**Remote-controlled demolition robot: tracked carrier, arm and electric breaker**

**Who and why**
- Contractors who strip out occupied buildings. Hand breaking injures people, and diesel carriers are too large and foul the air.
- Built to order for single customers, about 50 a year.

**Tool**
- Carries the customer's own 15 kg class hammer: 230 V, 1,240 W, 1,400 blows/min, 30 mm hexagon. With its handles off it offers an 82 mm barrel and four M8 holes, 68 x 56 mm, in its rear.
- Feed 600 N. Must survive 3.5 kN when driven against a wall.

**Reach and load**
- Hammer nose 2.2 m from the turning centre, all round.
- A further 30 kg at the hammer at any reach, within 75% of the tipping load (ISO 10567).

**Access**
- Folded, chisel out: passes an 800 x 2,000 mm doorway and fits a lift 2.0 m deep.
- At most 600 kg. Average ground pressure under 30 kPa when travelling. No marks on finished floors.
- Travels at 0.5 m/s and climbs a 20° ramp.

**Energy**
- No exhaust and no supply cable to the building.
- Charges from customers' 48 V chargers (58 V, 30 A). Draws at most 5 kW while breaking, for 45 minutes.

**Site and safety**
- Concrete dust, falling rubble, rain.
- Stop control on machine and handset. A lost radio link also stops it. No single wiring fault may defeat a stop.
- The operator must see the work when a wall hides it.

**Cost and making**
- Build cost under €30,000, hammer excluded.
- We are a small steel fabrication firm. Fifty machines cannot pay for patterns or dies, and two fitters do all the assembly.

The designer's answer:

**Getting 2.2 m of reach through a door**

The doorway and the reach pull against each other. A single boom 2.2 m long, upright on a foot 430 mm above the floor, stands 2.6 m high and will not pass a 2.0 m door. A two-piece arm folds, but it cannot hold the hammer square to both wall and floor. I take three joints: 940 mm from boom foot to elbow, 992 mm from elbow to wrist, and 677 mm from wrist to hammer nose. The foot stands 128 mm ahead of the slew axis. With the boom at its forward limit, 60° from its folded place and so 56° off plumb, and the stick swung out by its full 90°, this gives 128 + 778 + 840 + 677 = 2,423 mm.

Folded, the stick hangs down in front of the boom and the hammer lies low ahead of the tracks.

**What moves what**

Diesel is ruled out, so a 48 V, 100 Ah iron-phosphate battery carries everything. For the arm I compare electric screws with hydraulic rams. A screw would take every blow on its threads. A ram has a relief valve that gives way, so I choose rams, with a 48 V pump of 8 L/min working at 16 MPa.

The tracks are different. At 205 N m and 50 rpm each they need 2.1 kW together, which is the pump's whole output (8 L/min x 16 MPa), and their oil would have to cross the slewing joint. Electric gearmotors in the chassis need only a slip ring for 48 V and a data bus.

Each of the arm's drives is sized at its worst place:

- **Boom.** At full reach, taking tool and load together as 66 kg at the nose, plus stick and boom, the foot carries about 1,950 N m. A 50/28 ram pulls 1,348 mm² x 16 MPa = 21.6 kN on a lever of 138 mm there, which is 2,980 N m.
- **Stick.** Held level it needs about 1,220 N m. Its 50 mm piston pushes 31.4 kN on at least 168 mm: 5,300 N m.
- **Wrist.** 66 kg x 9.81 x 0.677 m = 440 N m, against at least 530 from a 40/22 ram. The ram works through rockers and a link, so it stays on the stick's outer face while the tool turns 122°.
- **Slew.** On a floor 5° out of level the arm asks for about 185 N m. A 50 cc motor on a 17-tooth pinion, round an 86-tooth ring, gives about 450 N m. At 1.7 L/min it turns 40° a second. A spring-applied brake holds it.

**Tracks and balance**

Rubber tracks spare the floors. At 150 mm wide and 756 mm between axles, a 519 kg machine presses with 5,091 / (2 x 150 x 756) = 22 kPa. Tracks 100 mm wide would give 34 and miss the target. Turning on the spot with friction at 0.7 needs about 154 N m a side, within the 205 rated.

At its 400 N m peak a sprocket pulls 3.5 kN at the cords, and the track's pretension adds to that on the shaft. Hung 106 mm outside the gearbox's flange, the pull alone would put 0.37 kN m of bending on its output, so the 30 mm shaft runs on into a 6205 bearing on the outer track plate. That bearing's housing centres itself on the shaft before its screws are tightened.

Outriggers would settle the tipping load, but they add rams, valve sections and setting-up time. I put the 45 kg battery at the rear and a 25 mm plate of 32 kg under the deck. The cost is a thin margin, which I come back to below.

**Flat plate, welded, then machined where it matters**

The €30,000 and the lack of patterns settle the structure: laser-cut plate, mostly flat, welded into boxes, with bought drives. Castings would save welds, but 50 sets a year never repay their patterns. The same money leaves out joint encoders; the operator steers by eye through proportional valves.

The stick is an 80 x 70 mm box of 5 mm plate, in S355 except for the bent back strip, which is S235. With its ram at the relief, 35.3 kN on up to 243 mm, I estimate 6.6 kN m at the neck. The section modulus is about 29,300 mm³, so the nominal stress is 225 MPa, barely under the back strip's yield of 235. The neck's inner corner has a 60 mm radius, and the belly strip runs on inside the head so that the box stays closed there.

Welding moves plates, so precision comes afterwards. Pin bores are reamed in line, wheel hubs are bored once their discs are on, and the two slew ring seats are milled on the finished frames. All arm pins are 20 mm, of quenched and tempered steel; where a joint turns, they run in bronze bushes or ram eyes. Each pin is held by one cross bolt through a welded collar, and its head stands 3 mm clear, so a fork 2 mm too wide or too narrow still assembles. The shell is 2 mm DC01 sheet, bent and welded.

**Letting the hammer float**

Bolted solid, 1,400 blows a minute would go straight into the arm. Two 20 mm blocks of cellular polyurethane behind the hammer give 86 N/mm, so the 600 N feed moves it 7 mm. About 15 kg on that spring has a natural frequency of 12 Hz, well under the 23 blows a second. After 10 mm a steel plate meets a solid rubber pad, which takes the hard pushes; a second pad takes the rebound. The barrel slides in a printed nylon liner.

**Lines that must cross moving joints**

Four arm hoses and the camera's lead hang in a bight under the boom's heel, 350 to 380 mm long where 340 is needed. At full reach the hammer's cord needs about 700 mm more than hangs free with the arm folded, so a spring reel behind the hood pays it out and draws it back. The camera on the cradle shows the work behind a wall.

A two-channel safety relay watches the machine's stop button and the receiver's stop relays. It detects shorts between the cores of these inputs, and drops the valves, hammer and drives without software.

**Assembly and service**

The chassis is welded, machined and painted first. Gearmotors go in through the nose, then wheels, outer plates and tracks, and the hatch closes on its gasket. Slew ring, deck, arm, hydraulics, battery and electric tray follow. Then the shell comes down, and its fan, cord reel, panels and hood go on last. The battery slides out to the rear under the tray, the 48 V fuses face the rear panel, and the hood lifts off over the controller. Two plugged ports in the deck reach the slew ring's screws and teeth.

**Check against the brief**

- **Doorway and lift:** met. About 710 mm of 800 wide, 1,530 of 2,000 high over the hoses, and 1,690 of 2,000 long without a chisel.
- **Mass:** met on paper. My budget is 460 kg, but a count of the pieces comes nearer 519, of 600 allowed. The first machine must be weighed.
- **Ground pressure:** met, 22 kPa of 30 at the heavier figure.
- **No marks on floors:** to be tested. The tracks scrub when the machine turns on the spot, and black rubber would leave its carbon on the floor. They are of a grey non-marking rubber without carbon black, which may cost more and wear sooner.
- **Reach:** met, 2.42 m for 2.2.
- **30 kg at any reach:** the rams hold it. ISO 10567 then asks for a 40 kg tipping load, and I estimate 43 over the side. That is thin and must be tested; a shortfall needs a heavier counterweight.
- **Feed of 600 N:** met; it puts 150 N m on the wrist, which holds 530.
- **3.5 kN push:** to be tested. Along the hammer it puts 3.5 x 0.88 = 3.1 kN m on the stick's neck, or about 170 MPa in the fillet. With the stick's ram at its relief I expect about 370, over the yield of 355: that relief must be set lower, or the neck made thicker. At its worst angle the wrist gives way through its port relief at about 2.7 kN and folds. The buyer must say if that counts as surviving.
- **Customer's hammer:** met: an 82.5 mm liner for the barrel, and four M8 screws at 68 x 56 mm.
- **Speed:** met, 10 teeth x 72 mm x 50 rpm = 0.6 m/s for 0.5.
- **20° ramp:** the pull is met, about 2.2 kN needed of 3.6. Stability on the ramp is to be worked out from the centre of mass, then tested.
- **No exhaust or supply cable:** met.
- **48 V charging:** met on paper; the socket suits the chargers. Loaded for hours, a fuse should run at 80% of its rating at most, and 30 / 0.8 = 37.5 A. A 30 A fuse could blow in mid-charge, so the socket has a 40 A one, on 6 mm² leads that carry as much.
- **Power:** not shown yet. Pump 3.1, hammer 1.4 and 12 V loads 0.24 make 4.7 kW of 5, on assumed efficiencies. The draw has to be measured, and the pump slowed if it is over.
- **45 minutes:** not shown for a cold or worn battery. 4.8 kWh lasts an hour at that draw, and 80% of it lasts 49 minutes. The maker has to give its capacity in both states.
- **Dust, rubble and rain:** sealed units, gaskets and covers are in place; to be tested. Several units still need a protection rating, among them the battery, pump motor, isolator, stop button, receiver and camera.
- **Stops:** button, handset and lost link each have two monitored channels, to be proved on every machine. A short between the two cores that run to the relay's output contacts would bridge both contacts, so each core has its own braided screen, tied to 12 V minus: a damaged core meets it first and blows the 10 A fuse. Every other lead still has to be gone through for a single fault that could defeat a stop.
- **View of the work:** camera and video transmitter are fitted; reception through a wall is to be tested. The operator's screen isn't in the model yet.
- **Build cost:** not costed. The bought units have to be quoted and the hours counted before release.
- **Two fitters:** not shown. Fifty machines a year leave about a week for each, and the hours must fit it.

Some places are tight. With every load at its rating the battery gives 158 A through a 160 A fuse. The 80% rule asks for 158 / 0.8 = 198 A, so this stays open: a 200 A fuse with leads to suit, or less drive while breaking. Each track motor draws about 29 A from a driver rated 30, with 60 for ten seconds. The body's rear corners sweep a radius of nearly 600 mm, so the machine cannot slew in a doorway. With the arm low, the hammer's cord would rub on the hood's brow, and a worn 230 V cord can give a shock. A 12 mm roller just behind the brow holds it off the steel. At worst, with the boom right forward and the stick folded, the cord drops 253 mm in the 1,114 mm from there to the stick's first clip, or 13°, and passes the brow 9 mm clear. Over the arm's whole travel it crosses the roller 102 to 120 mm left of the middle, and the roller reaches from 72 to 148. The cord will still need looking at.

design.py (build123d, millimetres) builds the pieces and their assembly, and ends with product, the parts list, where each made piece names the folder of its shop programs. Its other words: bodies: what moves as one, the first standing still; joins: how the copies of a body hold; joints: a tree, each at 0 in the pose drawn; loops: pins that close a linkage; couples: gears, screws, belts and cables; rolls: how it runs on the floor; cables: drawn only; order: each copy with the way it comes from, and how far; show: about six seconds of the product at work; along: threaded on before the wire is fixed; yearly: how many are made in a year; spec: the ratings, loads, sizes and flows of such a product; drives: what moves each axis; tools: tool points with their payload; unit: two parts of one bought reducer or screw. Part 1 of 5:

FILE: design.py
"""Tracked demolition robot: rubber tracks, slewing body, hydraulic arm and electric hammer."""

import math
from functools import cache

from build123d import *


# The arm points to -x, the left side is -y, and the slew axis stands at x = SLEW_X, over the middle of the tracks.
# Outlines are corners (x, y) or (x, y, radius); plates of the arm are drawn in their link's frame.

CLEARANCE = {3: 3.4, 4: 4.5, 5: 5.5, 6: 6.6, 8: 9, 10: 11, 12: 13.5, 16: 16.5}
SINK_D = 13.44  # head of an ISO 10642 M6
EDGE_BREAK = 0.3  # the cut edges that a hand meets are broken by this much before painting

# ---- Tracks
TRACK_Y, TRACK_W = 250, 150
TRACK_PITCH, TRACK_LINKS, SPROCKET_TEETH = 72, 31, 10
CORD_R = TRACK_PITCH * SPROCKET_TEETH / math.tau
WHEELBASE = TRACK_PITCH * (TRACK_LINKS - SPROCKET_TEETH) / 2
WHEEL_R, BAND_T, LUG_H, HORN_H = 108, 12, 18, 22
AXLE_Z = WHEEL_R + BAND_T + LUG_H
SPROCKET_X = -478
IDLER_X = SPROCKET_X + WHEELBASE
ROLLER_XS, ROLLER_R, ROLLER_W, ROLLER_RIM, ROLLER_WAIST = (-220, 38), 62, 84, 10, 72
ROLLER_Z = AXLE_Z - WHEEL_R + ROLLER_R
DISC_T, HUB_D, SPROCKET_HUB_W, HUB_SCREW_AT, TOOTH_R = 20, 64, 100, 35, 122
FRAME_T, FRAME_GAP, FRAME_R, FRAME_END, INNER_START = 6, 88, 62, 348, -290
FRAME_IN, FRAME_OUT = TRACK_Y - FRAME_GAP / 2, TRACK_Y + FRAME_GAP / 2
CAP_W, CAP_XS = 26, {"outer": (-445, 255), "inner": (-275, 255)}
BRIDGE_XS, BRIDGE_SCREW_XS = (-262, 110), [-246 + 68 * i for i in range(6)]
TENSION_T, TENSION_OFF, TENSION_SLOT = 8, 13, (-48, 17)
PUSH_LUG_X, PUSH_ROD_L = 168, 160
PULL_LUG_X, PULL_ROD_L = 342, 80  # the inner tensioners pull, so that their nuts lie open behind the tub
EYE_W, EYE_TAIL, EYE_TAP = 20, 34, 16
CLEAT_X, CLEAT_T, CLEAT_SCREWS = 330, 3, [(0, -25), (0, 25)]  # on the outer plate, behind the idler's slot
HUB_HOLES = [(44 * math.cos(math.radians(a)), 44 * math.sin(math.radians(a))) for a in range(12, 360, 72)]
HOUSING_D, HOUSING_T, HOUSING_HOLE = 112, 20, 10  # the housing centres itself on the shaft before its screws are tightened
# The bearings have C3 clearance. A wheel's outer rings are pressed in, the second short of its shoulder; its inner rings slide on the axle.
WHEEL_PRESS, SHAFT_PRESS, AXLE_FIT, SEAT_FLOAT = 0.02, 0.01, 0.01, 0.5
SPACER, AXLE_SOCKET = (20.1, 28, 2), (8, 8)  # DIN 988 support washer; hexagon and depth
B6204, B6205 = (20, 28.6, 47, 14), (25, 33.6, 52, 15)  # bore, inner ring, outside, width
SHAFT_D, SHAFT_COLLAR, SHAFT_START, SHAFT_END, KEY = 30, 36, 48, 298, (8, 7, 4)  # DIN 6885 key: width, height, depth in the shaft
KEY_L, SHAFT_KEYS = 90, {"gearbox": 97, "sprocket": 222}  # their middles

# ---- Chassis
TUB_Y, TUB_T, TUB_TOP, TUB_FLOOR, TUB_REAR = 150, 6, 273, 62, 240
TUB_IN = TUB_Y - TUB_T
NOSE, BROW, CHIN = (-607, 162), (-528, TUB_TOP), (-556, TUB_FLOOR)
BELLY_T, HATCH_T, TOP_T, HATCH_END = 4, 3, 12, -256
LEDGE_W, LEDGE_XS, HATCH_Y = 24, (-520, HATCH_END), 135
# The hatch lies on the tub's sides and squeezes a gasket on the ledges and on a sill under its rear edge; what seeps in leaves by the drains
HATCH_SILL_W, HATCH_GASKET_T, HATCH_GASKET_GAP = 14, 3, 2
LEDGE_Z = TUB_TOP - HATCH_T - HATCH_GASKET_GAP
TUB_DRAIN_D, TUB_DRAINS = 16, [(x, y) for x in (-525, 205) for y in (-120, 120)]
HATCH_XS = [-506 + 58 * i for i in range(5)]
CROSS, CROSS_WALL, CROSS_XS, CROSS_Z = 60, 4, (-140, 20), 158
GEARBOX, GEARBOX_W, GEARBOX_SCREWS, GEARBOX_PILOT = 130, 100, 92, 70
DRIVER_AT, DRIVER = (-390, 0), ((170, 64, 90), 5, 34)  # body, terminals, their pitch

# ---- Slew ring and deck
MODULE, RING_TEETH, PINION_TEETH, BACKLASH = 4, 86, 17, 0.4
SLEW_X = SPROCKET_X + WHEELBASE / 2
RING_H, RING_BALL_D, RING_BORE, RING_STEP, RING_FOOT, RING_OUTER_R, RING_INNER_R, RING_SINK = 46, 248, 176, 8, 12, 138, 106, 16
# The ring lies between two seats that are milled after welding; a spigot on each centres it.
RING_SEAT = dict(od=2 * TUB_Y, spigot=RING_BALL_D + 0.1, bore=190, face=12, plate=15)
DECK_SEAT = dict(od=RING_BALL_D, spigot=RING_BORE - 0.1, bore=120, face=4, plate=8)
RING_Z, SPIGOT_LEAD = TUB_TOP + RING_SEAT["face"], 1
SEAT_STUD_R, SEAT_STUDS = 109, 3  # studs through ring seat, top plate and the middle drains hold the chassis on the mill
SLEW_ANGLE = 10 * 360 / RING_TEETH
SLEW_R = MODULE * (RING_TEETH + PINION_TEETH) / 2
PINION_Z, PINION_W = 299, 32
# The guard turns with the deck and wipes a greased felt ring on the chassis' pan; together they shut the gears in.
GUARD_T, GUARD_R, GUARD_NOSE_R, GUARD_Z, GUARD_GAP, GUARD_FLOOR_X = 3, 180, 48, 286, 2.5, 150
PAN_R, FELT_W, FELT_T = 187, 8, 3
# The ring is serviced from the arm's slot. Two nipples in its inner ring feed the raceway. Of two plugged ports in the deck, one lies over
# the ring's screws and one over its teeth, which slewing brings under them in turn.
RING_NIPPLES, RING_NIPPLE_TAP = [(0, -RING_INNER_R), (0, RING_INNER_R)], 8
DECK_PORT_D, DECK_PORT_Y, DECK_PORT_RS = 24, -92, (RING_OUTER_R, 166)
ORBIT_PILOT, ORBIT_SCREWS, ORBIT_FLANGE, ORBIT_SHAFT = 82.5, 106.4, 15, 25  # SAE A flange
SLIP_D, SLIP_SCREWS, SLIP_STUB, SLIP_FLATS, SLIP_TOP, SLIP_DEPTH = 60, 54, 30, 24, 12, 90
# The sealed slip ring stands on a gasket, under a cover that keeps rubble off. The cover's screws go through the deck into its seat,
# by the holes that hold the deck on its fixture for milling.
SLIP_FLANGE, SLIP_GASKET_T, SLIP_GASKET_GAP = (90, 5), 1, 0.8
SLIP_COVER, SLIP_COVER_FOOT, SLIP_COVER_SCREWS, SLIP_COVER_NOTCH = (104, 100, 16), 28, (132, 68), 40
DECK_T = 10
DECK_Z = RING_Z + RING_H + DECK_SEAT["face"] + DECK_T
# With its counterweight the machine tips over the side at 43 kg on the tool at full reach; ISO 10567 asks 40 for the rated 30.
WEIGHT_XS, WEIGHT_Y, WEIGHT_T = (120, 364), 334, 25
WEIGHT_SCREWS = [(x, y) for x in (155, 325) for y in (-310, 0, 310)]
RIM_T, RIM_H = 6, 25  # the rims are screwed into the shell while they are tacked to the deck, so that its skirt lies on them
KEEL_Y, KEEL_T, KEEL_TOP, KEEL_FRONT = 58, 10, 560, -297
TIE_T, TIE_H = 6, 54
BEARER_XS, BEARER_W, BEARER_L, BEARER_SCREW_Y = (70, 357), 30, 200, 88
HOSE_BRIDGE, HOSE_BRIDGE_W = (30, 14, 411), 30  # the screw of its clip; width
SHELF_X, SHELF_Y, SHELF_T = (55, 372), 318, 6
SHELF_Z = KEEL_TOP + KEEL_T + SHELF_T

# ---- Shell
SHEET = 2
FRONT, REAR, HALF_W = -300, 380, 350
SKIRT_Z, KNEE_Z, ROOF_Z, ROOF_X = 310, 598, 860, -150
INSIDE, COVER_GAP = HALF_W - SHEET, 0.5
DECK_XS, DECK_Y = (FRONT + SHEET + COVER_GAP, REAR - SHEET - COVER_GAP), INSIDE - COVER_GAP
SLOT_Y, SLOT_END, LIP_W = 115, 0, 16
VENT, VENT_D, VENT_PITCH = (-131, 436), 150, 11
SKIRT_SCREW_Z = 323
SKIRT_XS = [-272 + 85.5 * i for i in range(8)]
SKIRT_YS = [s * y for s in (-1, 1) for y in (130, 210, 290)]
SILL_YS = [s * y for s in (-1, 1) for y in (30, 85)]
HOOD_Y, HOOD_Z, HOOD_FOOT, HOOD_BROW, HOOD_SEAM, HOOD_REAR = 290, 987, 4, 75, 199, 273
HOOD_WELL, COAMING_H = (26, 264, 276), 12  # opening in the roof: from, to, half width; its rim keeps water out
BULKHEAD_X, BULKHEAD_Z = 6, 640  # it parts the electrics from the arm's slot
LAMP_Y, LAMP_Z, VISOR_W, VISOR_H, VISOR_L, VISOR_FACET = 272, 533, 82, 42, 29, 8
LINE_X, LINE_Z, COWL_W, COWL_H, COWL_L, COWL_FACET, COWL_DIP = 158, 896, 173, 84, 68, 15, 19
COWL_FOOT, COWL_CHIN = 18, 28  # its sides are cut back to this foot, from this height
# Each line lamp is clamped in a stirrup and dips past the roof's edge: the lines fall 870 beside the body and 580 behind it.
LINE_BODY, LINE_PIVOT, LINE_DIP, STIRRUP_T = (140, 34, 30), 36, 45, 3
TAIL_LINE_Z = 544  # the lamp on the rear panel
PANEL_HOLE, PANEL_THREAD = 22.5, 22  # IEC 60947-5-1 panel hole
RECEIVER_AT = (160, 0)
AERIAL_AT = (190, 50)
PLUG_SEAT, PLUG_L = 9, 32  # what comes off with the hood or the rear panel has a plug on its stem
BACK_Z, BACK_YS = 930, {"Stop button": 240, "Isolator": 100, "Charge socket": 175, "Cord gland": 0}
BAY_FAN_AT, BAY_FAN, BAY_FAN_D, BAY_FAN_DEPTH, BAY_FAN_SCREWS = (-205, 916), (112, 84, 14), 76, 27, (96, 60)
# A spring reel behind the hood pays out the 700 of cord that full reach asks, over two rollers that hold it off the hood's edge,
# and draws it in again as far as its end stop
REEL_AT, REEL_R, REEL_YS, REEL_SLOT, REEL_WOUND_R, REEL_SCREWS = (330, -130), 55, (-14, 70), 22, 46, (44, 108)
REEL_BEND, REEL_ROLLER_D, REEL_ROLLER_R, REEL_ROLLERS = (-49, 101), 12, 25, (58, 90)  # the rollers stand on an arc about this point
# A roller on the hood holds the cord off its brow. The cord leaves it at 13 degrees down at most, 102 to 120 left of the middle
BROW_ROLLER_AT, BROW_ROLLER_D, BROW_ROLLER_L, BROW_SCREWS = (92, -110), 12, 76, 96
# Openings to the battery and fuses at the rear, and to the tank and valves on the right: middle and size
OPENINGS, PANEL_LAP, CLINCH_HOLE = {"rear": ((0, 601), (610, 458)), "side": ((100, 610), (460, 430))}, 24, 6.4
HOOD_FLANGE, HOOD_SCREWS = 27, [(y, 971) for y in (-220, 0, 220)]  # the hood lifts off over the board

# ---- Arm
PIN_D, PIN_FIT, PIN_HEAD, PIN_LEAD = 20, 0.08, (28, 14), 1.5  # the head's diameter, and its top above the fork
# On the far side each pin ends in a welded collar, where a cross bolt alone stops it turning and sliding. The head stands clear of the fork,
# so that the bolt goes in on a welded fork that is up to 2 too wide or too narrow
COLLAR_D, COLLAR_L, CROSS_BOLT_AT, CROSS_HOLE, HEAD_GAP = 32, 20, 12, 6.2, 3
SHIMMED_PINS = (2, 3)  # the wrist pins that carry the loose rocker: shims fill their gap to suit
PIN_SOCKET, GREASE_BORE = (12, 8), 7
GREASE_AT = {"Keel pin": [68], "Boom pin": [45], "Wrist pin": [23, 50, 77], "Cradle pin": []}  # cross holes, from the fork's face
BOSS_D, BUSH_D, BUSH_L, BUSH_FLANGE, BUSH_PRESS, WELD_PREP = 40, 25, 24, (32, 1.5), 0.05, 3
WALL, LUG_T = 5, 8
FOOT, BOOM_LEAN = (-228, 430), 4
BOOM_Y, BOOM_FRONT, BOOM_TOP_R, BOOM_BACK = 32, -45, 34, 37
ELBOW_ON_BOOM, HEEL_PIN, LIFT_PIN = (3, 940), (100, 167), (-88, 63)
BOOM_TAPER = math.degrees(math.atan2(ELBOW_ON_BOOM[0] - BOOM_TOP_R - BOOM_FRONT, ELBOW_ON_BOOM[1]))
BOOM_SLOTS, BOOM_BACK_SLOT = [(539, 114, 22), (185, 190, 36)], (245, 130, 40)  # middle, length, width
CHEEK = [(-38, 376), (27, 376), (52, 352), (142, 160, 40), (34, -36, 25), (-56, -36, 10), (-110, 28, 40), (-124, 88, 28), (-42, 146)]
RAM_FOOT = (280, 395)
STICK_HANG, STICK_Y, STICK_MID, STICK_R, STICK_TOP = 17, 35, -187, 35, 47
ROD_PIN, TILT_PIN, ROCKER_PIN, WRIST_ON_STICK = (-106, -219), (-262, -314), (STICK_MID, -882), (STICK_MID, -974)
STICK_HEAD = [(35, STICK_TOP, 24), (35, -46, 18), (-72, -46, 20), (-72, -243, 30), (-147, -290, 60), (STICK_MID + STICK_R, -360)]
STICK_CAP_END = -72
STICK_BELLY_KNEE, STICK_BELLY_BEND, STICK_BELLY_R, STICK_BELLY_TONGUE = -335, 9, 10, 175  # the belly runs on inside the head, past the ram's eye
EAR = [(-236, -234), (-302, -308, 30), (-215, -374), (-175, -374), (-181, -283), (-205, -238)]
EAR_T = 10
ROCKER_L, ROCKER_W, ROCKER_BOW, ROCKER_SCREW = 171, 42, 11, (25, -4)  # the screw plugs the hole by which the rocker is held for reaming
LINK_L, LINK_W, LINK_BOW = 219, 44, 21
LINK_Y, FORK_Y = 32, 42
GUIDE, GUIDE_T, GUIDE_HOLE = 14, 4, 8
STICK_GUIDES = [(-189, -471), (-184, -739)]
CLIP_BAND, CLIP_TAB, CLIP_W = 2, 1.5, 13  # DIN 3016 lined clips
CORD_CLIP, HOSE_CLIP = (10.2, 13), (33, 24)  # bore, and how far it lies from the screw
CORD_CLIPS = [((-154, -127), -73), ((-183, -400), 0), ((-181, -715), 0)]  # screw on the stick, and the way from it to the cord
BOOM_CLIPS = [(-21, 110), (-21, 690)]
HOSE_TIES, TIE_LOOP, TIE_BAND = [(-267, 6, 242), (-293, -70, 258)], (33, 13), (4.8, 1.3)  # on the stick, with the hoses' way
BOOM_RANGE, STICK_RANGE, WRIST_RANGE = (-4, 60), (0, 90), (-4, 118)

# bore, barrel, rod, barrel's end, closed length, stroke, eye widths, ports (along, side, tail)
BOOM_RAM = dict(bore=50, od=60, rod=28, end=335, closed=425, stroke=205, eyes=(63, 63), ports=[(62, 1, 1), (295, -1, -1)])
STICK_RAM = dict(bore=50, od=60, rod=28, end=564, closed=690, stroke=345, eyes=(63, 69), ports=[(62, 1, 1), (518, 1, -1)])
WRIST_RAM = dict(bore=40, od=48, rod=22, end=400, closed=494, stroke=225, eyes=(79, 47), ports=[(52, 1, -1), (360, 1, -1)])
PORT_H, PORT_THREAD, BANJO_L = 16, 13.2, 56  # G1/4

# ---- Tool, in its own frame about the wrist pin
TOOL_DIP = 2
LINK_PIN, SPARE_HOLE, CRADLE_PINS = (-170, -4), (-87, -2), [(-193, -80), (-43, -78)]
COUPLER = [(-230, -108, 6), (-230, -10, 25), (-203, 32, 8), (30, 32, 30), (30, -108, 6)]
CRADLE_Y, CRADLE_T, CRADLE_TOP, CRADLE_NOSE, CRADLE_DECK_END = 50.5, 6, -57, -362, -236
LEG_FRONT, LEG_BACK, LEG_TOP, LEG_FOOT = -30, 32, -135, -294
CRADLE = [(CRADLE_NOSE, CRADLE_TOP, 3), (CRADLE_NOSE, -84, 3), (-306, -92), (-283, -104, 6), (-283, -126, 3), (LEG_FRONT, -126, 20),
          (LEG_FRONT, LEG_FOOT, 12), (LEG_BACK, LEG_FOOT, 14), (LEG_BACK, CRADLE_TOP, 3)]
HAMMER_Z, HAMMER_REAR, HAMMER_NOSE, BARREL_D = -247, -103, -630, 82
BARREL_XS, FLANGE_X, FLANGE_SCREWS = (-554, -320), -334, [(y, z) for y in (-39, 39) for z in (-37, 37)]
MOUNT_Z, MOUNT_SIZE, MOUNT_HOLES = -234, (98, 110), [(y, z) for y in (-34, 34) for z in (-28, 28)]
# The hammer floats along its axis on two buffers of cellular polyurethane (0.35 MPa), which take the 600 N feed at 86 N/mm and 12 Hz against
# its 23 blows a second. Its sleeves slide in bushes, its barrel in a nylon liner. The rebound plate moves between two pads of solid rubber
# (5 MPa, 3300 N/mm). The rear one stops the feed after 10: at 3.5 kN, where the tracks slip, the buffers have given 11 of their 39.
# The front one takes the rebound and the pull on a stuck chisel: 3.5 kN move the barrel 1 of the 5 that it has in its liner
BUFFER_T, BUFFER_SQUEEZE, STOP_PAD_T, REBOUND_T = 20, 0.5, 15, 10
BUFFERS_END = LEG_FRONT - 2 * (BUFFER_T - BUFFER_SQUEEZE)
ADAPTER_T = BUFFERS_END - HAMMER_REAR
REBOUND_X = LEG_FRONT + CRADLE_T + STOP_PAD_T
MOUNT_SCREW_L, MOUNT_GRIP = 150, 18
MOUNT_HEAD_X = HAMMER_REAR - MOUNT_GRIP + MOUNT_SCREW_L
SLEEVE_D, SLEEVE_WALL, LEG_BUSH_D = 16, 3.5, 18
SLEEVES = {"Leg sleeve": REBOUND_X - BUFFERS_END, "Rear sleeve": MOUNT_HEAD_X - REBOUND_X - REBOUND_T}
LINER_R, LINER_PLAY, LINER_FLANGE = 45, 0.25, 4
BAND_W, BARREL_BAND_T, SADDLE_H = 25, 4, 20
STRAP_T, STRAP_X, STRAP_W, STRAP_BOLTS, STRAP_HOLE = 5, -382, 33, [(-334, -126), (-308, -113)], 8.4
STRAP_Y, SADDLE_BOLT_Z = LINER_R + BARREL_BAND_T, HAMMER_Z + LINER_R + SADDLE_H / 2
STRAP_HOLES = [(-376, -160), (STRAP_X, -234)]
BLOCK_XS, BLOCK_H, BLOCK_SCREWS = (-356, -296), 72, [(x, y) for x in (-340, -308) for y in (-38, 38)]
BUMPER = (-330, -278, 78, 10)
CAMERA, CAMERA_W, CAMERA_TILT, BRACKET_T = (-340, 0), 44, 22, 3
CRANK_X, CRANK_R, CONROD_L, ARMATURE_X, HAMMER_GEARING = -196, 22, 120, -147, 6

# ---- Hydraulic unit and electrics
TANK_AT, TANK, TANK_PLATE, TANK_HOLES = (-142, 226), (256, 200, 220), 4, (220, 222)
TANK_RIM_W, TANK_RIM_T, TANK_GASKET_T, TANK_GASKET_GAP = 20, 6, 2, 1.7
TANK_TOP_Z = DECK_Z + TANK_PLATE + TANK[2] + TANK_RIM_T + TANK_GASKET_GAP + TANK_PLATE
TANK_PORTS = {"Filler": (90, 58), "Return filter": (26, 46), "Suction strainer": (86, -60)}  # each lifts out under the roof
DRAIN_AT, SIGHT_AT = (82, 64), (62, 171)  # in the base; in the outer wall, at the level of 8 L
TANK_BOSS = (36, 26, 12)  # flange, spigot, height
PUMP_AT, PUMP_HOLES, PUMP_FOOT, PUMP_AXIS = (152, -200), (100, 152), (140, 176, 8), 76
VALVE_AT, VALVE_HOLES, VALVE_XS, BRAKE_PORT = (280, 235), (150, 44), (-45, -15, 15, 45), (-53, 0)
COOLER_AT, COOLER_HOLES, COOLER, FAN_HOLES = (VENT[0], -308), (206, 26), (180, 50, 180), (154, 154)
BATTERY_AT, BATTERY, BATTERY_HOLES = (214, 0), (250, 520, 180), (190, 550)
BATTERY_POLES, BATTERY_POLE_Z = {"minus": -150, "plus": 130}, 120
# The tray stands on its own posts, so that the battery slides out under it to the rear.
POST_D, POST_L, POST_TAP, POSTS = 16, 190, 16, [(x, y) for x in (70, 285) for y in (-305, 305)]
TRAY_X, TRAY_T, TRAY_LIP, TRAY_BACK = (22, 310), 4, 20, 64
TRAY_Z = SHELF_Z + POST_L + TRAY_T
BOARD_AT, BOARD, BOARD_HOLES, STANDOFF_L = (146, 195), (190, 120, 1.6), (180, 110), 12
BOX, BOX_WALL, BOX_SCREWS, BOX_EAR, BOX_GASKET_T, BOX_GASKET_GAP = (204, 142, 42), 4, (216, 110), 14, 3, 2
FOOT_L, FOOT_T = 16, 4
ANL_HOLDER = ((90, 40, 36), 2, 61)  # for an ANL link, 81 long on 61 centres
# Place, turn, then body, terminals and their pitch. Units on the tray's floor (x, y) are screwed and wired through the hood's opening;
# those on its upright back (y, z) face the rear panel.
ON_FLOOR = {"Inverter": ((114, -110), -90, ((300, 160, 90), 4, 40)), "Pump controller": ((240, -195), 90, ((120, 80, 40), 4, 30)),
            "Precharge unit": ((214, -70), -90, ((56, 34, 28), 4, 14)), "Converter": ((236, 30), 90, ((70, 70, 32), 3, 22)),
            "Hammer relay": ((255, -70), 90, ((58, 42, 26), 3, 20)), "Video transmitter": ((150, 78), 180, ((60, 36, 20), 3, 20))}
ON_BACK = {"Track fuse": ((-203, 802), 0, ANL_HOLDER), "Contactor": ((-92, 802), 0, ((60, 56, 40), 4, 15)),
           "Charge fuse": ((-3, 816), 0, ((50, 26, 22), 2, 30)), "Converter fuse": ((-3, 789), 0, ((40, 22, 20), 2, 20)),
           "Main fuse": ((100, 802), 0, ANL_HOLDER), "Safety relay": ((228, 802), 0, ((90, 44, 36), 5, 16))}
SWITCHGEAR = {**ON_FLOOR, **ON_BACK}
# Sockets of the controller board: twelve outputs along one edge, the others along the other.
OUTPUTS = [f"{axis} {way}" for axis in ("wrist", "stick", "boom", "slew") for way in "AB"] + ["contactor", "hammer", "fan", "lamps"]
SOCKETS = {**{name: (-77 + 14 * i, -52) for i, name in enumerate(OUTPUTS)}, "supply": (74, 52), "safe rail": (-76, 52), "safety relay": (-61, 52),
           "receiver": (-46, 52), "pump bus": (-26, 52), "track bus": (-4, 52), "pressure": (18, 52), "video": (40, 52), "bay fan": (57, 52)}
HEAVY_LEADS = ["supply", "safe rail"]
SCREWED = OUTPUTS + HEAVY_LEADS
BOARD_TOP = STANDOFF_L - TRAY_T + BOARD[2]
ENTRY_Z = {name: BOARD_TOP + (4 if name in SCREWED else 24) for name in SOCKETS}  # where each lead passes the box's wall, above the tray
SUPPLY_HOLE = 12
TERMINAL_H, EARTH_AT, EARTH_T = 8, (40, -105), 0.8


# ---- Geometry of the linkage
def turned(point, degrees, origin=(0, 0)):
    """A point of a link's frame, seen from outside."""
    c, s = math.cos(math.radians(degrees)), math.sin(math.radians(degrees))
    return origin[0] + c * point[0] - s * point[1], origin[1] + s * point[0] + c * point[1]


def heading(a, b):
    return math.degrees(math.atan2(b[1] - a[1], b[0] - a[0]))


def apex(a, b, from_a, from_b):
    """The corner of a triangle over a to b, on its right."""
    base = math.dist(a, b)
    return turned((from_a, 0), heading(a, b) - math.degrees(math.acos((from_a**2 + base**2 - from_b**2) / (2 * from_a * base))), a)


def on_boom(point):
    return turned(point, -BOOM_LEAN, FOOT)


def on_stick(point):
    return turned(point, -STICK_HANG, on_boom(ELBOW_ON_BOOM))


def on_tool(point):
    return turned(point, TOOL_DIP, on_stick(WRIST_ON_STICK))


def grid(pitch, centre=(0, 0)):
    """The four corners of a hole pattern."""
    return [(centre[0] + i * pitch[0] / 2, centre[1] + j * pitch[1] / 2) for i in (-1, 1) for j in (-1, 1)]


def panel_holes(which, placed=True):
    at, (width, height) = OPENINGS[which]
    return [(at[0] * placed + i * (width + PANEL_LAP) / 2, at[1] * placed + j * (height + PANEL_LAP) / 2) for i in (-1, 0, 1) for j in (-1, 1)]


def circle(radius, count=8, phase=0.5):
    return [turned((radius, 0), (i + phase) * 360 / count) for i in range(count)]


def on_slew(points):
    return [(SLEW_X + x, y) for x, y in points]


def gear_feet(name):
    """The two screws of a unit on the tray."""
    at, turn, (size, _, _) = SWITCHGEAR[name]
    return [turned((s * (size[0] + FOOT_L) / 2, 0), turn, at) for s in (-1, 1)]


def terminals(size, count, pitch):
    """A row of terminals along a unit's lid."""
    return [((i - (count - 1) / 2) * pitch, size[1] / 2 - 10) for i in range(count)]


ELBOW, WRIST = on_boom(ELBOW_ON_BOOM), on_stick(WRIST_ON_STICK)
KNUCKLE = apex(on_stick(ROCKER_PIN), on_tool(LINK_PIN), ROCKER_L, LINK_L)
SLEW_MOTOR_AT = turned((SLEW_R, 0), SLEW_ANGLE, (SLEW_X, 0))
ORBIT_HOLES = [turned((0, s * ORBIT_SCREWS / 2), SLEW_ANGLE, SLEW_MOTOR_AT) for s in (-1, 1)]
DECK_TAPS = {5: grid((SLIP_SCREWS, SLIP_SCREWS), (SLEW_X, 0)), 6: [EARTH_AT], 10: ORBIT_HOLES,
             8: grid(TANK_HOLES, TANK_AT) + grid(PUMP_HOLES, PUMP_AT) + grid(VALVE_HOLES, VALVE_AT) + grid(COOLER_HOLES, COOLER_AT)}
DRIVER_HOLES = [(DRIVER_AT[0] + s * (DRIVER[0][0] + FOOT_L) / 2, 0) for s in (-1, 1)]
SHELF_HOLES = [(x, s * BEARER_SCREW_Y) for x in BEARER_XS for s in (-1, 1)]
BOARD_POSTS = grid(BOARD_HOLES) + [(x, y) for x in (-42, 0, 42) for y in (-34, 32)]
TRAY_POSTS = [turned(at, 180, BOARD_AT) for at in BOARD_POSTS]
FLOOR_FEET, BACK_FEET = ([hole for name in units for hole in gear_feet(name)] for units in (ON_FLOOR, ON_BACK))
TRAY_NUTS = FLOOR_FEET + grid(BOX_SCREWS, BOARD_AT)
DECK_PORTS = on_slew([(-math.sqrt(r**2 - DECK_PORT_Y**2), DECK_PORT_Y) for r in DECK_PORT_RS])
SEAT_STUD_HOLES = circle(SEAT_STUD_R, SEAT_STUDS)
REEL_HOLES = grid(REEL_SCREWS, (0, sum(REEL_YS) / 2))
BROW_HOLES = [(BROW_ROLLER_AT[0], BROW_ROLLER_AT[1] + s * BROW_SCREWS / 2) for s in (-1, 1)]
REEL_AXIS, REEL_FEED = FOOT_T + REEL_R, (8, REEL_YS[1] + 8, BACK_Z - ROOF_Z)
LID_HOLES = [(i * (TANK[0] - TANK_RIM_W) / 6, j * (TANK[1] - TANK_RIM_W) / 2) for i in (-3, -1, 1, 3) for j in (-1, 0, 1) if j or abs(i) == 3]
# Half the width of each fork; the boom pins, which carry the large rams, have a doubler under the head as well.
FORKS = {"Keel pin": KEEL_Y + KEEL_T, "Boom pin": BOOM_Y + LUG_T, "Wrist pin": FORK_Y + LUG_T, "Cradle pin": CRADLE_Y + CRADLE_T}
GRIPS = {name: 2 * half + WALL * (name == "Boom pin") for name, half in FORKS.items()}
BOSSES = {"Foot boss": KEEL_Y - 2, "Elbow boss": STICK_Y - 2, "Stick boss": FORK_Y - 2}  # half lengths
LOW, HIGH = (Align.CENTER, Align.CENTER, Align.MIN), (Align.CENTER, Align.CENTER, Align.MAX)


# ---- Sketches and features
def outline(corners):
    """A face through corners; a third number rounds that corner."""
    runs = []
    for before, corner, after in zip(corners[-1:] + corners[:-1], corners, corners[1:] + corners[:1]):
        at = Vector(*corner[:2])
        back, on = ((Vector(*p[:2]) - at).normalized() for p in (before, after))
        half, radius = math.radians(back.get_angle(on)) / 2, corner[2] if len(corner) > 2 else 0
        reach = radius / math.tan(half)
        runs.append((at + back * reach, at + (back + on).normalized() * (radius / math.sin(half) - radius), at + on * reach) if radius else (at, None, at))
    edges = []
    for (start, crown, end), following in zip(runs, runs[1:] + runs[:1]):
        if crown is not None:
            edges.append(Edge.make_three_point_arc(start, crown, end))
        if (following[0] - end).length > 1e-6:
            edges.append(Edge.make_line(end, following[0]))
    return enclosed(edges)


def enclosed(edges):
    face = Face(Wire(edges))
    return face if face.normal_at().Z > 0 else -face


def rectangle(x0, x1, y0, y1, radius=0):
    return outline([(x0, y0, radius), (x1, y0, radius), (x1, y1, radius), (x0, y1, radius)])


def bent_section(path, thickness, radius):
    """The section of a sheet that is bent along path; the metal lies to the right of it."""
    ways = [heading(a, b) for a, b in zip(path, path[1:])]
    outer, inner = [], []
    for point, before, after in zip(path, ways[:1] + ways, ways + ways[-1:]):
        bend = (after - before + 180) % 360 - 180
        radii = (0, 0) if not bend else (radius + thickness, radius) if bend < 0 else (radius, radius + thickness)
        outer.append((*point, radii[0]))
        inner.append((*turned((0, -thickness / math.cos(math.radians(bend / 2))), before + bend / 2, point), radii[1]))
    return outline(outer + inner[::-1])


def slot(at, length, width, angle=0):
    with BuildSketch() as face:
        with Locations(at):
            SlotOverall(length, width, rotation=angle)
    return face.sketch


def bowed_bar(length, width, bow):
    """A curved link from the origin to (length, 0), bowed to its right."""
    with BuildSketch() as face:
        SlotArc(Edge.make_three_point_arc((0, 0), (length / 2, -bow), (length, 0)), width)
    return face.sketch


def gear(teeth, backlash):
    """Involute teeth of MODULE at 20 degrees, one of them on +x."""
    pitch = MODULE * teeth / 2
    base, tip, root = pitch * math.cos(math.radians(20)), pitch + MODULE, pitch - 1.25 * MODULE
    involute = lambda r: math.tan(math.acos(base / r)) - math.acos(base / r)
    half = lambda r: math.degrees((math.pi * MODULE / 2 - backlash) / (2 * pitch) + involute(pitch) - involute(max(r, base)))
    start, fillet = max(root, base), 0.475 * MODULE * (base > root)
    foot = half(root) + math.degrees(fillet / root)
    radii = [start, (start + pitch) / 2, pitch, (pitch + tip) / 2, tip] if teeth < 40 else [start, pitch, tip]
    edges = []
    for angle in (360 * i / teeth for i in range(teeth)):
        for s in (-1, 1):
            points = [turned((r, 0), angle + s * half(r)) for r in radii]
            edges += [Edge.make_three_point_arc(*points[k:k + 3]) for k in range(0, len(points) - 1, 2)]
            if fillet:
                at = lambda r, side: turned((r, 0), angle + s * (half(root) + math.degrees(side / root)))
                edges.append(Edge.make_line(at(root + fillet, 0), points[0]))
                edges.append(Edge.make_three_point_arc(at(root + fillet, 0), at(root + 0.3 * fillet, 0.3 * fillet), at(root, fillet)))
        edges.append(Edge.make_three_point_arc(*[turned((tip, 0), angle + s * half(tip)) for s in (-1, 0, 1)]))
        edges.append(Edge.make_three_point_arc(*[turned((root, 0), angle + a) for a in (foot, 180 / teeth, 360 / teeth - foot)]))
    return enclosed(edges)


def discs(points, diameter, plane, sides=0):
    face = outline(circle(diameter / 2 / math.cos(math.pi / sides), sides, 0)) if sides else Face(Wire.make_circle(diameter / 2))
    return [face.moved(Location(plane) * Pos(x, y)) for x, y in points]


def holes(points, diameter, depth=None, plane=Plane.XY):
    """Holes in the part that is being built: right through, or to a depth below the plane."""
    start = plane if depth else plane.offset(2000)
    extrude(discs(points, diameter, start), -(depth or 4000), dir=plane.z_dir, mode=Mode.SUBTRACT)


def studs(points, diameter, height, plane=Plane.XY, sides=0):
    """Round or many-sided bosses that stand on the plane."""
    extrude(discs(points, diameter, plane, sides), height, dir=plane.z_dir)


def cut(face):
    """Cuts a face right through the part that is being built."""
    way = face.faces()[0].normal_at()
    extrude(Pos(way * -2000) * face, 4000, dir=way, mode=Mode.SUBTRACT)


def spin(profile, axis=Axis.Z, mode=Mode.ADD):
    """Revolves a profile drawn in the XZ plane."""
    revolve(Plane.XZ * outline(profile), axis, mode=mode)


def ring(bore, outside, z0, z1, edge=0.5, rim=None):
    """The profile of a ring with chamfered edges; the outer ones may be larger."""
    r, s, rim = bore / 2, outside / 2, rim or edge
    return [(r + edge, z0), (s - rim, z0), (s, z0 + rim), (s, z1 - rim), (s - rim, z1), (r + edge, z1), (r, z1 - edge), (r, z0 + edge)]


def hex_socket(flats, depth, top):
    extrude(discs([(0, 0)], flats, level(top), 6), -depth, dir=(0, 0, 1), mode=Mode.SUBTRACT)


def level(z):
    return Plane.XY.offset(z)


def flank(y):
    """The plane at y that faces away from the middle; on the left its axes are x and z, on the right x and -z."""
    return Plane((0, y, 0), x_dir=(1, 0, 0), z_dir=(0, math.copysign(1, y), 0))


# ---- Standard parts
@cache
def cap_screw(d, length):
    """ISO 4762."""
    head, key = {3: (5.5, 2.5), 4: (7, 3), 5: (8.5, 4), 6: (10, 5), 8: (13, 6), 10: (16, 8), 12: (18, 10)}[d]
    with BuildPart() as screw:
        spin([(0, -length), (0.4 * d, -length), (d / 2, 0.1 * d - length), (d / 2, 0), (head / 2, 0), (head / 2, 0.9 * d), (0.45 * head, d), (0, d)])
        with BuildSketch(level(d)):
            RegularPolygon(key / 2, 6, major_radius=False)
        extrude(amount=-0.55 * d, mode=Mode.SUBTRACT)
    return screw.part


@cache
def button_screw(d, length):
    """ISO 7380."""
    head, key = {5: (9.5, 3), 6: (10.5, 4), 8: (14, 5)}[d]
    with BuildPart() as screw:
        spin([(0, -length), (0.4 * d, -length), (d / 2, 0.1 * d - length), (d / 2, 0), (head / 2, 0), (head / 2, 0.08 * d), (0.36 * head, 0.55 * d, 0.6 * d), (0, 0.55 * d)])
        with BuildSketch(level(0.55 * d)):
            RegularPolygon(key / 2, 6, major_radius=False)
        extrude(amount=-0.35 * d, mode=Mode.SUBTRACT)
    return screw.part


def sunk_screw(length):
    """ISO 10642 M6."""
    with BuildPart() as screw:
        spin([(0, -length), (2.4, -length), (3, 0.6 - length), (3, 3 - SINK_D / 2), (SINK_D / 2, 0), (0, 0)])
        hex_socket(4, 2.6, 0)
    return screw.part


def set_screw(length):
    """ISO 4026 M8."""
    with BuildPart() as screw:
        spin([(0, -length), (3.4, -length), (4, 0.6 - length), (4, 0), (0, 0)])
        hex_socket(4, 4.7, 0)
    return screw.part


@cache
def nut(d, flats, height, collar=0):
    with BuildPart() as part:
        studs([(0, 0)], flats, height, sides=6)
        spin([(0, 0), (flats / 2, 0), (0.6 * flats, 0.06 * flats), (0.6 * flats, height - 0.06 * flats), (flats / 2, height), (0, height)], mode=Mode.INTERSECT)
        if collar:
            spin([(0, height), (0.47 * flats, height), (0.47 * flats, height + collar, 1.5), (0, height + collar)])
        holes([(0, 0)], d)
    return part.part


@cache
def washer(bore, outside, thickness):
    """Washers, shims, standoffs and bearing rings."""
    with BuildPart() as part:
        studs([(0, 0)], outside, thickness)
        holes([(0, 0)], bore)
    return part.part


def inner_ring(size):
    return washer(size[0], size[1], size[3])


def outer_ring(size):
    return washer(size[1] + 0.2, size[2], size[3])


@cache
def parallel_key(length):
    """DIN 6885 A, along z, standing on x = 0."""
    with BuildPart() as key:
        extrude(Plane.YZ * slot((0, 0), length, KEY[0], 90), KEY[1])
    return key.part


def make_clinch_nut():
    with BuildPart() as part:
        spin([(2.5, -0.9), (3.2, -0.9), (3.2, 0), (4.35, 0), (4.35, 2), (2.5, 2)])
    return part.part


def make_grease_nipple():
    with BuildPart() as nipple:
        spin([(0, -6), (4, -6), (4, 0), (5, 0), (5, 2), (3, 2), (1, 1), (0, 1)])
    return nipple.part


def make_angle_nipple():
    """Its head stands clear of the pin's socket and points along x."""
    with BuildPart() as nipple:
        spin([(0, -6), (4, -6), (4, 0), (5, 0), (5, 13), (0, 13)])
        studs([(0, 0)], 11, 11, level(13), sides=6)
        studs([(0, 18.5)], 4.5, 11, Plane.YZ)
        with Locations((12, 0, 18.5)):
            Sphere(3.25)
    return nipple.part


def make_ring_nipple():
    """Its long shank passes the deck and the deck's seat."""
    shank = DECK_T + DECK_SEAT["face"] + 1
    with BuildPart() as nipple:
        spin([(0, -6), (4, -6), (4, 0), (5, 0), (5, shank + 5), (2.25, shank + 7), (2.25, shank + 12), (0, shank + 12)])
        studs([(0, 0)], 11, 5, level(shank), sides=6)
        with Locations((0, 0, shank + 12)):
            Sphere(3.25)
    return nipple.part


def make_deck_plug():
    r = DECK_PORT_D / 2 + 0.1
    with BuildPart() as plug:
        spin([(0, -2), (r - 3, -2), (r - 3, 1 - DECK_T), (r - 1, 1 - DECK_T), (r, 3 - DECK_T), (r, 0), (r + 3, 0), (r + 3, 3, 2), (0, 3)])
    return plug.part


def make_hose_tie():
    """The hoses run along z."""
    (length, width), (band, thick) = TIE_LOOP, TIE_BAND
    with BuildPart() as tie:
        extrude(slot((0, 0), length + 2 * thick, width + 2 * thick), band / 2, both=True)
        with Locations((0, width / 2 + 3, 0)):
            Box(7, 6, band + 2)
        cut(slot((0, 0), length, width))
    return tie.part


def p_clip(bore, reach):
    """DIN 3016: its screw stands on the origin, and the cable runs along y."""
    r = bore / 2 + CLIP_BAND
    with BuildPart() as clip:
        extrude(outline([(-6.5, -CLIP_W / 2, 6), (reach, -CLIP_W / 2), (reach, CLIP_W / 2), (-6.5, CLIP_W / 2, 6)]), CLIP_TAB)
        studs([(reach, r + 0.2)], 2 * r, CLIP_W, Plane.XZ.offset(-CLIP_W / 2))
        holes([(reach, r + 0.2)], bore, plane=Plane.XZ)
        holes([(0, 0)], CLEARANCE[5])
    return clip.part


def threaded_rod(length):
    with BuildPart() as rod:
        studs([(0, 0)], 12, -length)
    return rod.part


# ---- Tracks and running gear
def along_track(run):
    """The frame on the track's inner face at a distance along its cords: x along it, z outward."""
    lap = TRACK_PITCH * TRACK_LINKS / 2
    half, run = divmod(run % (2 * lap), lap)
    angle = math.degrees(max(run - WHEELBASE, 0) / CORD_R)
    return Rot(0, 180 * half, 0) * Pos(min(run, WHEELBASE) - WHEELBASE / 2, 0, 0) * Rot(0, angle, 0) * Pos(0, 0, WHEEL_R)


def make_track():
    edge, top = TRACK_W / 2, BAND_T + LUG_H
    with BuildPart() as lug:
        extrude(outline([(-19, 16), (19, 16), (19, 44), (14, edge - 1), (-14, edge - 1), (-19, 44)]), top)
        extrude(Plane.XZ * outline([(-19, BAND_T - 3), (19, BAND_T - 3), (8, top), (-8, top)]), edge, both=True, mode=Mode.INTERSECT)
        cut(Plane.YZ * outline([(edge - 16, top), (edge, BAND_T + 3), (edge, top)]))
        extrude(Plane.XZ.offset(-32) * outline([(-25, BAND_T - 4), (25, BAND_T - 4), (17, top - 1.5), (-17, top - 1.5)]), 15)
    with BuildPart() as horn:
        extrude(Plane.XZ * outline([(-14, 2), (-7, -HORN_H, 4), (7, -HORN_H, 4), (14, 2)]), 7, both=True)
    with BuildPart() as track:
        extrude(Plane.XZ * slot((0, 0), WHEELBASE + 2 * (WHEEL_R + BAND_T), 2 * (WHEEL_R + BAND_T)), edge, both=True)
        cut(Plane.XZ * slot((0, 0), WHEELBASE + 2 * WHEEL_R, 2 * WHEEL_R))
        links = [along_track(i * TRACK_PITCH) for i in range(TRACK_LINKS)]
        gaps = [along_track((i + 0.5) * TRACK_PITCH) for i in range(TRACK_LINKS)]
        with Locations(*links):
            Box(42, DISC_T + 6, 40, mode=Mode.SUBTRACT)
        with Locations(*links, *[gap * Rot(0, 0, 180) for gap in gaps]):
            add(lug.part)
        with Locations(*[gap * Pos(0, y, 0) for gap in gaps for y in (-22, 22)]):
            add(horn.part)
    return track.part


def make_sprocket():
    with BuildPart() as sprocket:
        studs([(0, 0)], 2 * WHEEL_R, DISC_T)
        tooth = outline([(WHEEL_R - 6, -20), (TOOTH_R, -9, 5), (TOOTH_R, 9, 5), (WHEEL_R - 6, 20)])
        for i in range(SPROCKET_TEETH):
            extrude(Rot(0, 0, 90 + 360 * i / SPROCKET_TEETH) * tooth, DISC_T)
        holes([(0, 0)], HUB_D + 0.4)
        holes(circle(70, 5), 44)
    return sprocket.part


def make_idler():
    with BuildPart() as idler:
        studs([(0, 0)], 2 * WHEEL_R, DISC_T)
        holes([(0, 0)], HUB_D + 0.4)
        holes(circle(70, 6), 44)
    return idler.part


def make_sprocket_hub():
    with BuildPart() as hub:
        spin(ring(SHAFT_D, HUB_D, 0, SPROCKET_HUB_W, 1))
        cut(rectangle(0, SHAFT_D / 2 + 3.3, -KEY[0] / 2, KEY[0] / 2))
        holes([(0, HUB_SCREW_AT)], 8, HUB_D / 2, Plane.YZ.offset(HUB_D / 2))
    return hub.part


def wheel_seat(way):
    """The 6204 seat at one end of a roller or idler hub, from its mouth inward."""
    seat, end, depth = (B6204[2] - WHEEL_PRESS) / 2, ROLLER_W / 2, B6204[3] + SEAT_FLOAT * (way < 0)
    return [(r, way * z) for r, z in [(seat + 0.5, end), (seat, end - 0.5), (seat, end - depth), (20, end - depth)]]


def wheel_bore():
    return wheel_seat(1) + wheel_seat(-1)[::-1]


def make_roller():
    end = ROLLER_W / 2
    half = [(ROLLER_WAIST / 2, end - ROLLER_RIM), (ROLLER_R, end - ROLLER_RIM), (ROLLER_R, end - 1), (ROLLER_R - 1, end)]
    with BuildPart() as roller:
        spin([(r, -z) for r, z in half[::-1]] + half + wheel_bore())
    return roller.part


def make_idler_hub():
    end, r = ROLLER_W / 2, HUB_D / 2
    with BuildPart() as hub:
        spin([(r - 1, -end), (r, 1 - end), (r, end - 1), (r - 1, end)] + wheel_bore())
    return hub.part


def axle_half(tail):
    """Half an axle from its middle: shoulder, 6204 seat, relief and M16 thread."""
    shoulder, plate, seat = ROLLER_W / 2 - B6204[3], FRAME_GAP / 2, (B6204[0] - AXLE_FIT) / 2
    return [(12.5, shoulder), (seat, shoulder), (seat, plate - 1), (9.5, plate - 0.5), (8, plate - 0.5), (8, plate + tail - 1.5), (6.5, plate + tail), (0, plate + tail)]


def axle(tail):
    half = axle_half(tail)
    with BuildPart() as part:
        spin([(r, -z) for r, z in half[::-1]] + half)
    return part.part


ROLLER_TAIL, IDLER_TAIL = 28, 46


def make_roller_axle():
    """A key in its outer end screws it into the weld nut on the inner plate."""
    end, (flats, depth) = FRAME_GAP / 2 + ROLLER_TAIL, AXLE_SOCKET
    with BuildPart() as part:
        add(axle(ROLLER_TAIL))
        hex_socket(flats, depth, end)
        holes([(0, 0)], flats, depth + 2, level(end))
    return part.part


def make_idler_axle():
    return axle(IDLER_TAIL)


HOUSING_Y = FRAME_OUT - HOUSING_T
HUB_Y = HOUSING_Y - 2 - SPROCKET_HUB_W


def shaft_profile():
    r, collar, seat = SHAFT_D / 2 - 0.01, SHAFT_COLLAR / 2, (B6205[0] + SHAFT_PRESS) / 2
    return [(0, SHAFT_START), (r - 1, SHAFT_START), (r, SHAFT_START + 1), (r, TUB_IN + 2), (collar, TUB_IN + 2), (collar, HUB_Y), (r, HUB_Y),
            (r, HOUSING_Y - 2), (seat, HOUSING_Y - 2), (seat, SHAFT_END - 1), (seat - 1, SHAFT_END), (0, SHAFT_END)]


def make_drive_shaft():
    with BuildPart() as shaft:
        spin(shaft_profile())
        for middle in SHAFT_KEYS.values():
            extrude(Plane.YZ.offset(SHAFT_D / 2 - KEY[2]) * slot((0, middle), KEY_L, KEY[0], 90), KEY[1], mode=Mode.SUBTRACT)
    return shaft.part


def housing_profile():
    r, seat = HOUSING_D / 2, (B6205[2] - SHAFT_PRESS) / 2
    return [(seat + 0.5, 0), (r - 1, 0), (r, 1), (r, HOUSING_T), (22, HOUSING_T), (22, B6205[3]), (seat, B6205[3]), (seat, 0.5)]


def make_bearing_housing():
    with BuildPart() as housing:
        spin(housing_profile())
        holes(HUB_HOLES, 8)
    return housing.part


def frame_plate(start, start_radius, end_radius):
    """What both plates of a track frame share: outline, axle holes and the idler's slot."""
    low, high = AXLE_Z - FRAME_R, AXLE_Z + FRAME_R
    extrude(outline([(start, low, start_radius), (FRAME_END, low, end_radius), (FRAME_END, high, end_radius), (start, high, start_radius)]), FRAME_T)
    holes([(x, ROLLER_Z) for x in ROLLER_XS], CLEARANCE[16])
    cut(slot((IDLER_X + sum(TENSION_SLOT) / 2, AXLE_Z), TENSION_SLOT[1] - TENSION_SLOT[0], CLEARANCE[16]))

def make_outer_track_plate():
    with BuildPart() as plate:
        frame_plate(SPROCKET_X - FRAME_R, FRAME_R, FRAME_R)
        holes([(SPROCKET_X, AXLE_Z)], 28)
        holes([(SPROCKET_X + x, AXLE_Z + z) for x, z in HUB_HOLES], HOUSING_HOLE)
        holes([(CLEAT_X, AXLE_Z + z) for _, z in CLEAT_SCREWS], 5)
    return plate.part


def make_frame_cleat():
    end = CLEAT_SCREWS[1][1] + 7
    with BuildPart() as cleat:
        extrude(outline([(-11, 0, 20), (-6, -end, 4), (6, -end, 4), (11, 0, 20), (6, end, 4), (-6, end, 4)]), CLEAT_T)
        holes(CLEAT_SCREWS, CLEARANCE[5])
    return cleat.part


def make_inner_track_plate():
    with BuildPart() as plate:
        frame_plate(INNER_START, 12, 30)
    return plate.part


def make_outer_cap():
    with BuildPart() as cap:
        extrude(rectangle(*CAP_XS["outer"], -CAP_W / 2, CAP_W / 2), FRAME_T)
    return cap.part


def make_inner_cap():
    with BuildPart() as cap:
        extrude(rectangle(*CAP_XS["inner"], -CAP_W / 2, CAP_W / 2), FRAME_T)
        holes([(x, 0) for x in BRIDGE_SCREW_XS], 6)
    return cap.part


def make_frame_bridge():
    """Welded on the outer cap and screwed to the inner one, it closes the track frame; y = 0 is the row of screws."""
    with BuildPart() as bridge:
        extrude(rectangle(*BRIDGE_XS, -CAP_W / 2, FRAME_GAP - CAP_W / 2 - 8, 4), FRAME_T)
        holes([(x, 0) for x in BRIDGE_SCREW_XS], 7.5)
    return bridge.part


def make_tension_lug():
    with BuildPart() as lug:
        extrude(outline([(-26, 0), (26, 0), (22, 28, 16), (-22, 28, 16)]), TENSION_T)
        cut(slot((0, TENSION_OFF), 15, 12.6))
    return lug.part


def make_tension_eye():
    with BuildPart() as eye:
        extrude(outline([(-EYE_TAIL, -11, 2), (20, -24, 17), (20, 24, 17), (-EYE_TAIL, 11, 2)]), EYE_W)
        holes([(0, 0)], CLEARANCE[16])
        holes([(0, 0)], 12, EYE_TAP, Plane((-EYE_TAIL, 0, EYE_W / 2), z_dir=(-1, 0, 0)))
    return eye.part


def make_gearmotor():
    """Right-angle gearbox, brushless motor and brake; z is the output's axis and z = 0 the flange."""
    half = GEARBOX / 2
    with BuildPart() as case:
        extrude(rectangle(-half, half, -half, half, 12), -GEARBOX_W)
        motor = [(half, 0), (half, 44), (half + 14, 44), (half + 14, 48), (half + 150, 48), (half + 150, 42), (half + 196, 42, 6), (half + 196, 0)]
        revolve(Pos(0, 0, -GEARBOX_W / 2) * outline(motor), Axis((0, 0, -GEARBOX_W / 2), (1, 0, 0)))
        studs([(0, 0)], GEARBOX_PILOT, TUB_T - 1)
        holes([(0, 0)], 50.2)
        with Locations((0, 0, -GEARBOX_W / 2)):
            Cylinder(40.2, 30.4, mode=Mode.SUBTRACT)
        holes(grid((GEARBOX_SCREWS, GEARBOX_SCREWS)), 10, 20)
    return case.part


def make_gearmotor_output():
    with BuildPart() as output:
        studs([(0, 0)], 50, GEARBOX_W + 2, level(-GEARBOX_W))
        studs([(0, 0)], 80, 30, level(-GEARBOX_W / 2 - 15))
        holes([(0, 0)], SHAFT_D)
        cut(rectangle(0, SHAFT_D / 2 + 3.3, -KEY[0] / 2, KEY[0] / 2))
    return output.part


# ---- Chassis
def under(a, b, depth):
    """The line a to b moved to its right."""
    return [turned((0, -depth), heading(a, b), p) for p in (a, b)]


def make_chassis_side():
    nose, brow = under(NOSE, BROW, HATCH_T)
    top, half = TUB_TOP - HATCH_T, CROSS / 2 + 0.15
    brow = (brow[0] + (top - brow[1]) / math.tan(math.radians(heading(NOSE, BROW))), top, HATCH_T + 1)
    with BuildPart() as side:
        extrude(outline([nose, (*CHIN, 10), (TUB_REAR, TUB_FLOOR, 10), (TUB_REAR, TUB_TOP - TOP_T), (HATCH_END, TUB_TOP - TOP_T), (HATCH_END, top), brow]), TUB_T)
        holes([(SPROCKET_X, AXLE_Z)], GEARBOX_PILOT + 0.3)
        holes(grid((GEARBOX_SCREWS, GEARBOX_SCREWS), (SPROCKET_X, AXLE_Z)), CLEARANCE[10])
        for x in CROSS_XS:
            cut(Pos(x, CROSS_Z) * rectangle(-half, half, -half, half, 2 * CROSS_WALL + 0.15))
    return side.part


def make_belly():
    lip = turned((6, 0), heading(under(NOSE, BROW, HATCH_T)[0], CHIN), under(NOSE, BROW, HATCH_T)[0])
    with BuildPart() as belly:
        extrude(Plane.XZ * bent_section([(TUB_REAR, TUB_TOP - TOP_T), (TUB_REAR, TUB_FLOOR), CHIN, lip], BELLY_T, 6), TUB_IN, both=True)
        holes(DRIVER_HOLES, 4)
        holes(TUB_DRAINS + on_slew(SEAT_STUD_HOLES), TUB_DRAIN_D)
    return belly.part


def make_chassis_top():
    with BuildPart() as top:
        extrude(rectangle(HATCH_END, TUB_REAR, -TUB_Y, TUB_Y), TOP_T)
        holes(on_slew(circle(RING_OUTER_R)), 14)
        holes(on_slew(SEAT_STUD_HOLES), TOP_T)
        cut(Pos(SLEW_X, 0) * rectangle(-SLIP_STUB / 2 - 1, SLIP_STUB / 2 + 1, -SLIP_FLATS / 2 - 0.5, SLIP_FLATS / 2 + 0.5, 2))
    return top.part


def make_hatch():
    with BuildPart() as hatch:
        extrude(Plane.XZ * bent_section([NOSE, BROW, (HATCH_END - 1, TUB_TOP)], HATCH_T, HATCH_T + 1), TUB_Y, both=True)
        holes([(x, s * HATCH_Y) for x in HATCH_XS for s in (-1, 1)], CLEARANCE[5])
    return hatch.part


def make_hatch_ledge():
    with BuildPart() as ledge:
        extrude(rectangle(*LEDGE_XS, TUB_IN - LEDGE_W, TUB_IN), TUB_T)
        holes([(x, HATCH_Y) for x in HATCH_XS], 5)
    return ledge.part


def make_hatch_sill():
    with BuildPart() as sill:
        extrude(rectangle(HATCH_END - HATCH_SILL_W, HATCH_END, LEDGE_W - TUB_IN, TUB_IN - LEDGE_W), TUB_T)
    return sill.part


def make_hatch_gasket():
    inside = TUB_IN - LEDGE_W
    with BuildPart() as gasket:
        extrude(rectangle(*LEDGE_XS, -TUB_IN, TUB_IN), HATCH_GASKET_T)
        cut(rectangle(LEDGE_XS[0] - 10, HATCH_END - HATCH_SILL_W, -inside, inside, 1))
        holes([(x, s * HATCH_Y) for x in HATCH_XS for s in (-1, 1)], CLEARANCE[5])
    return gasket.part
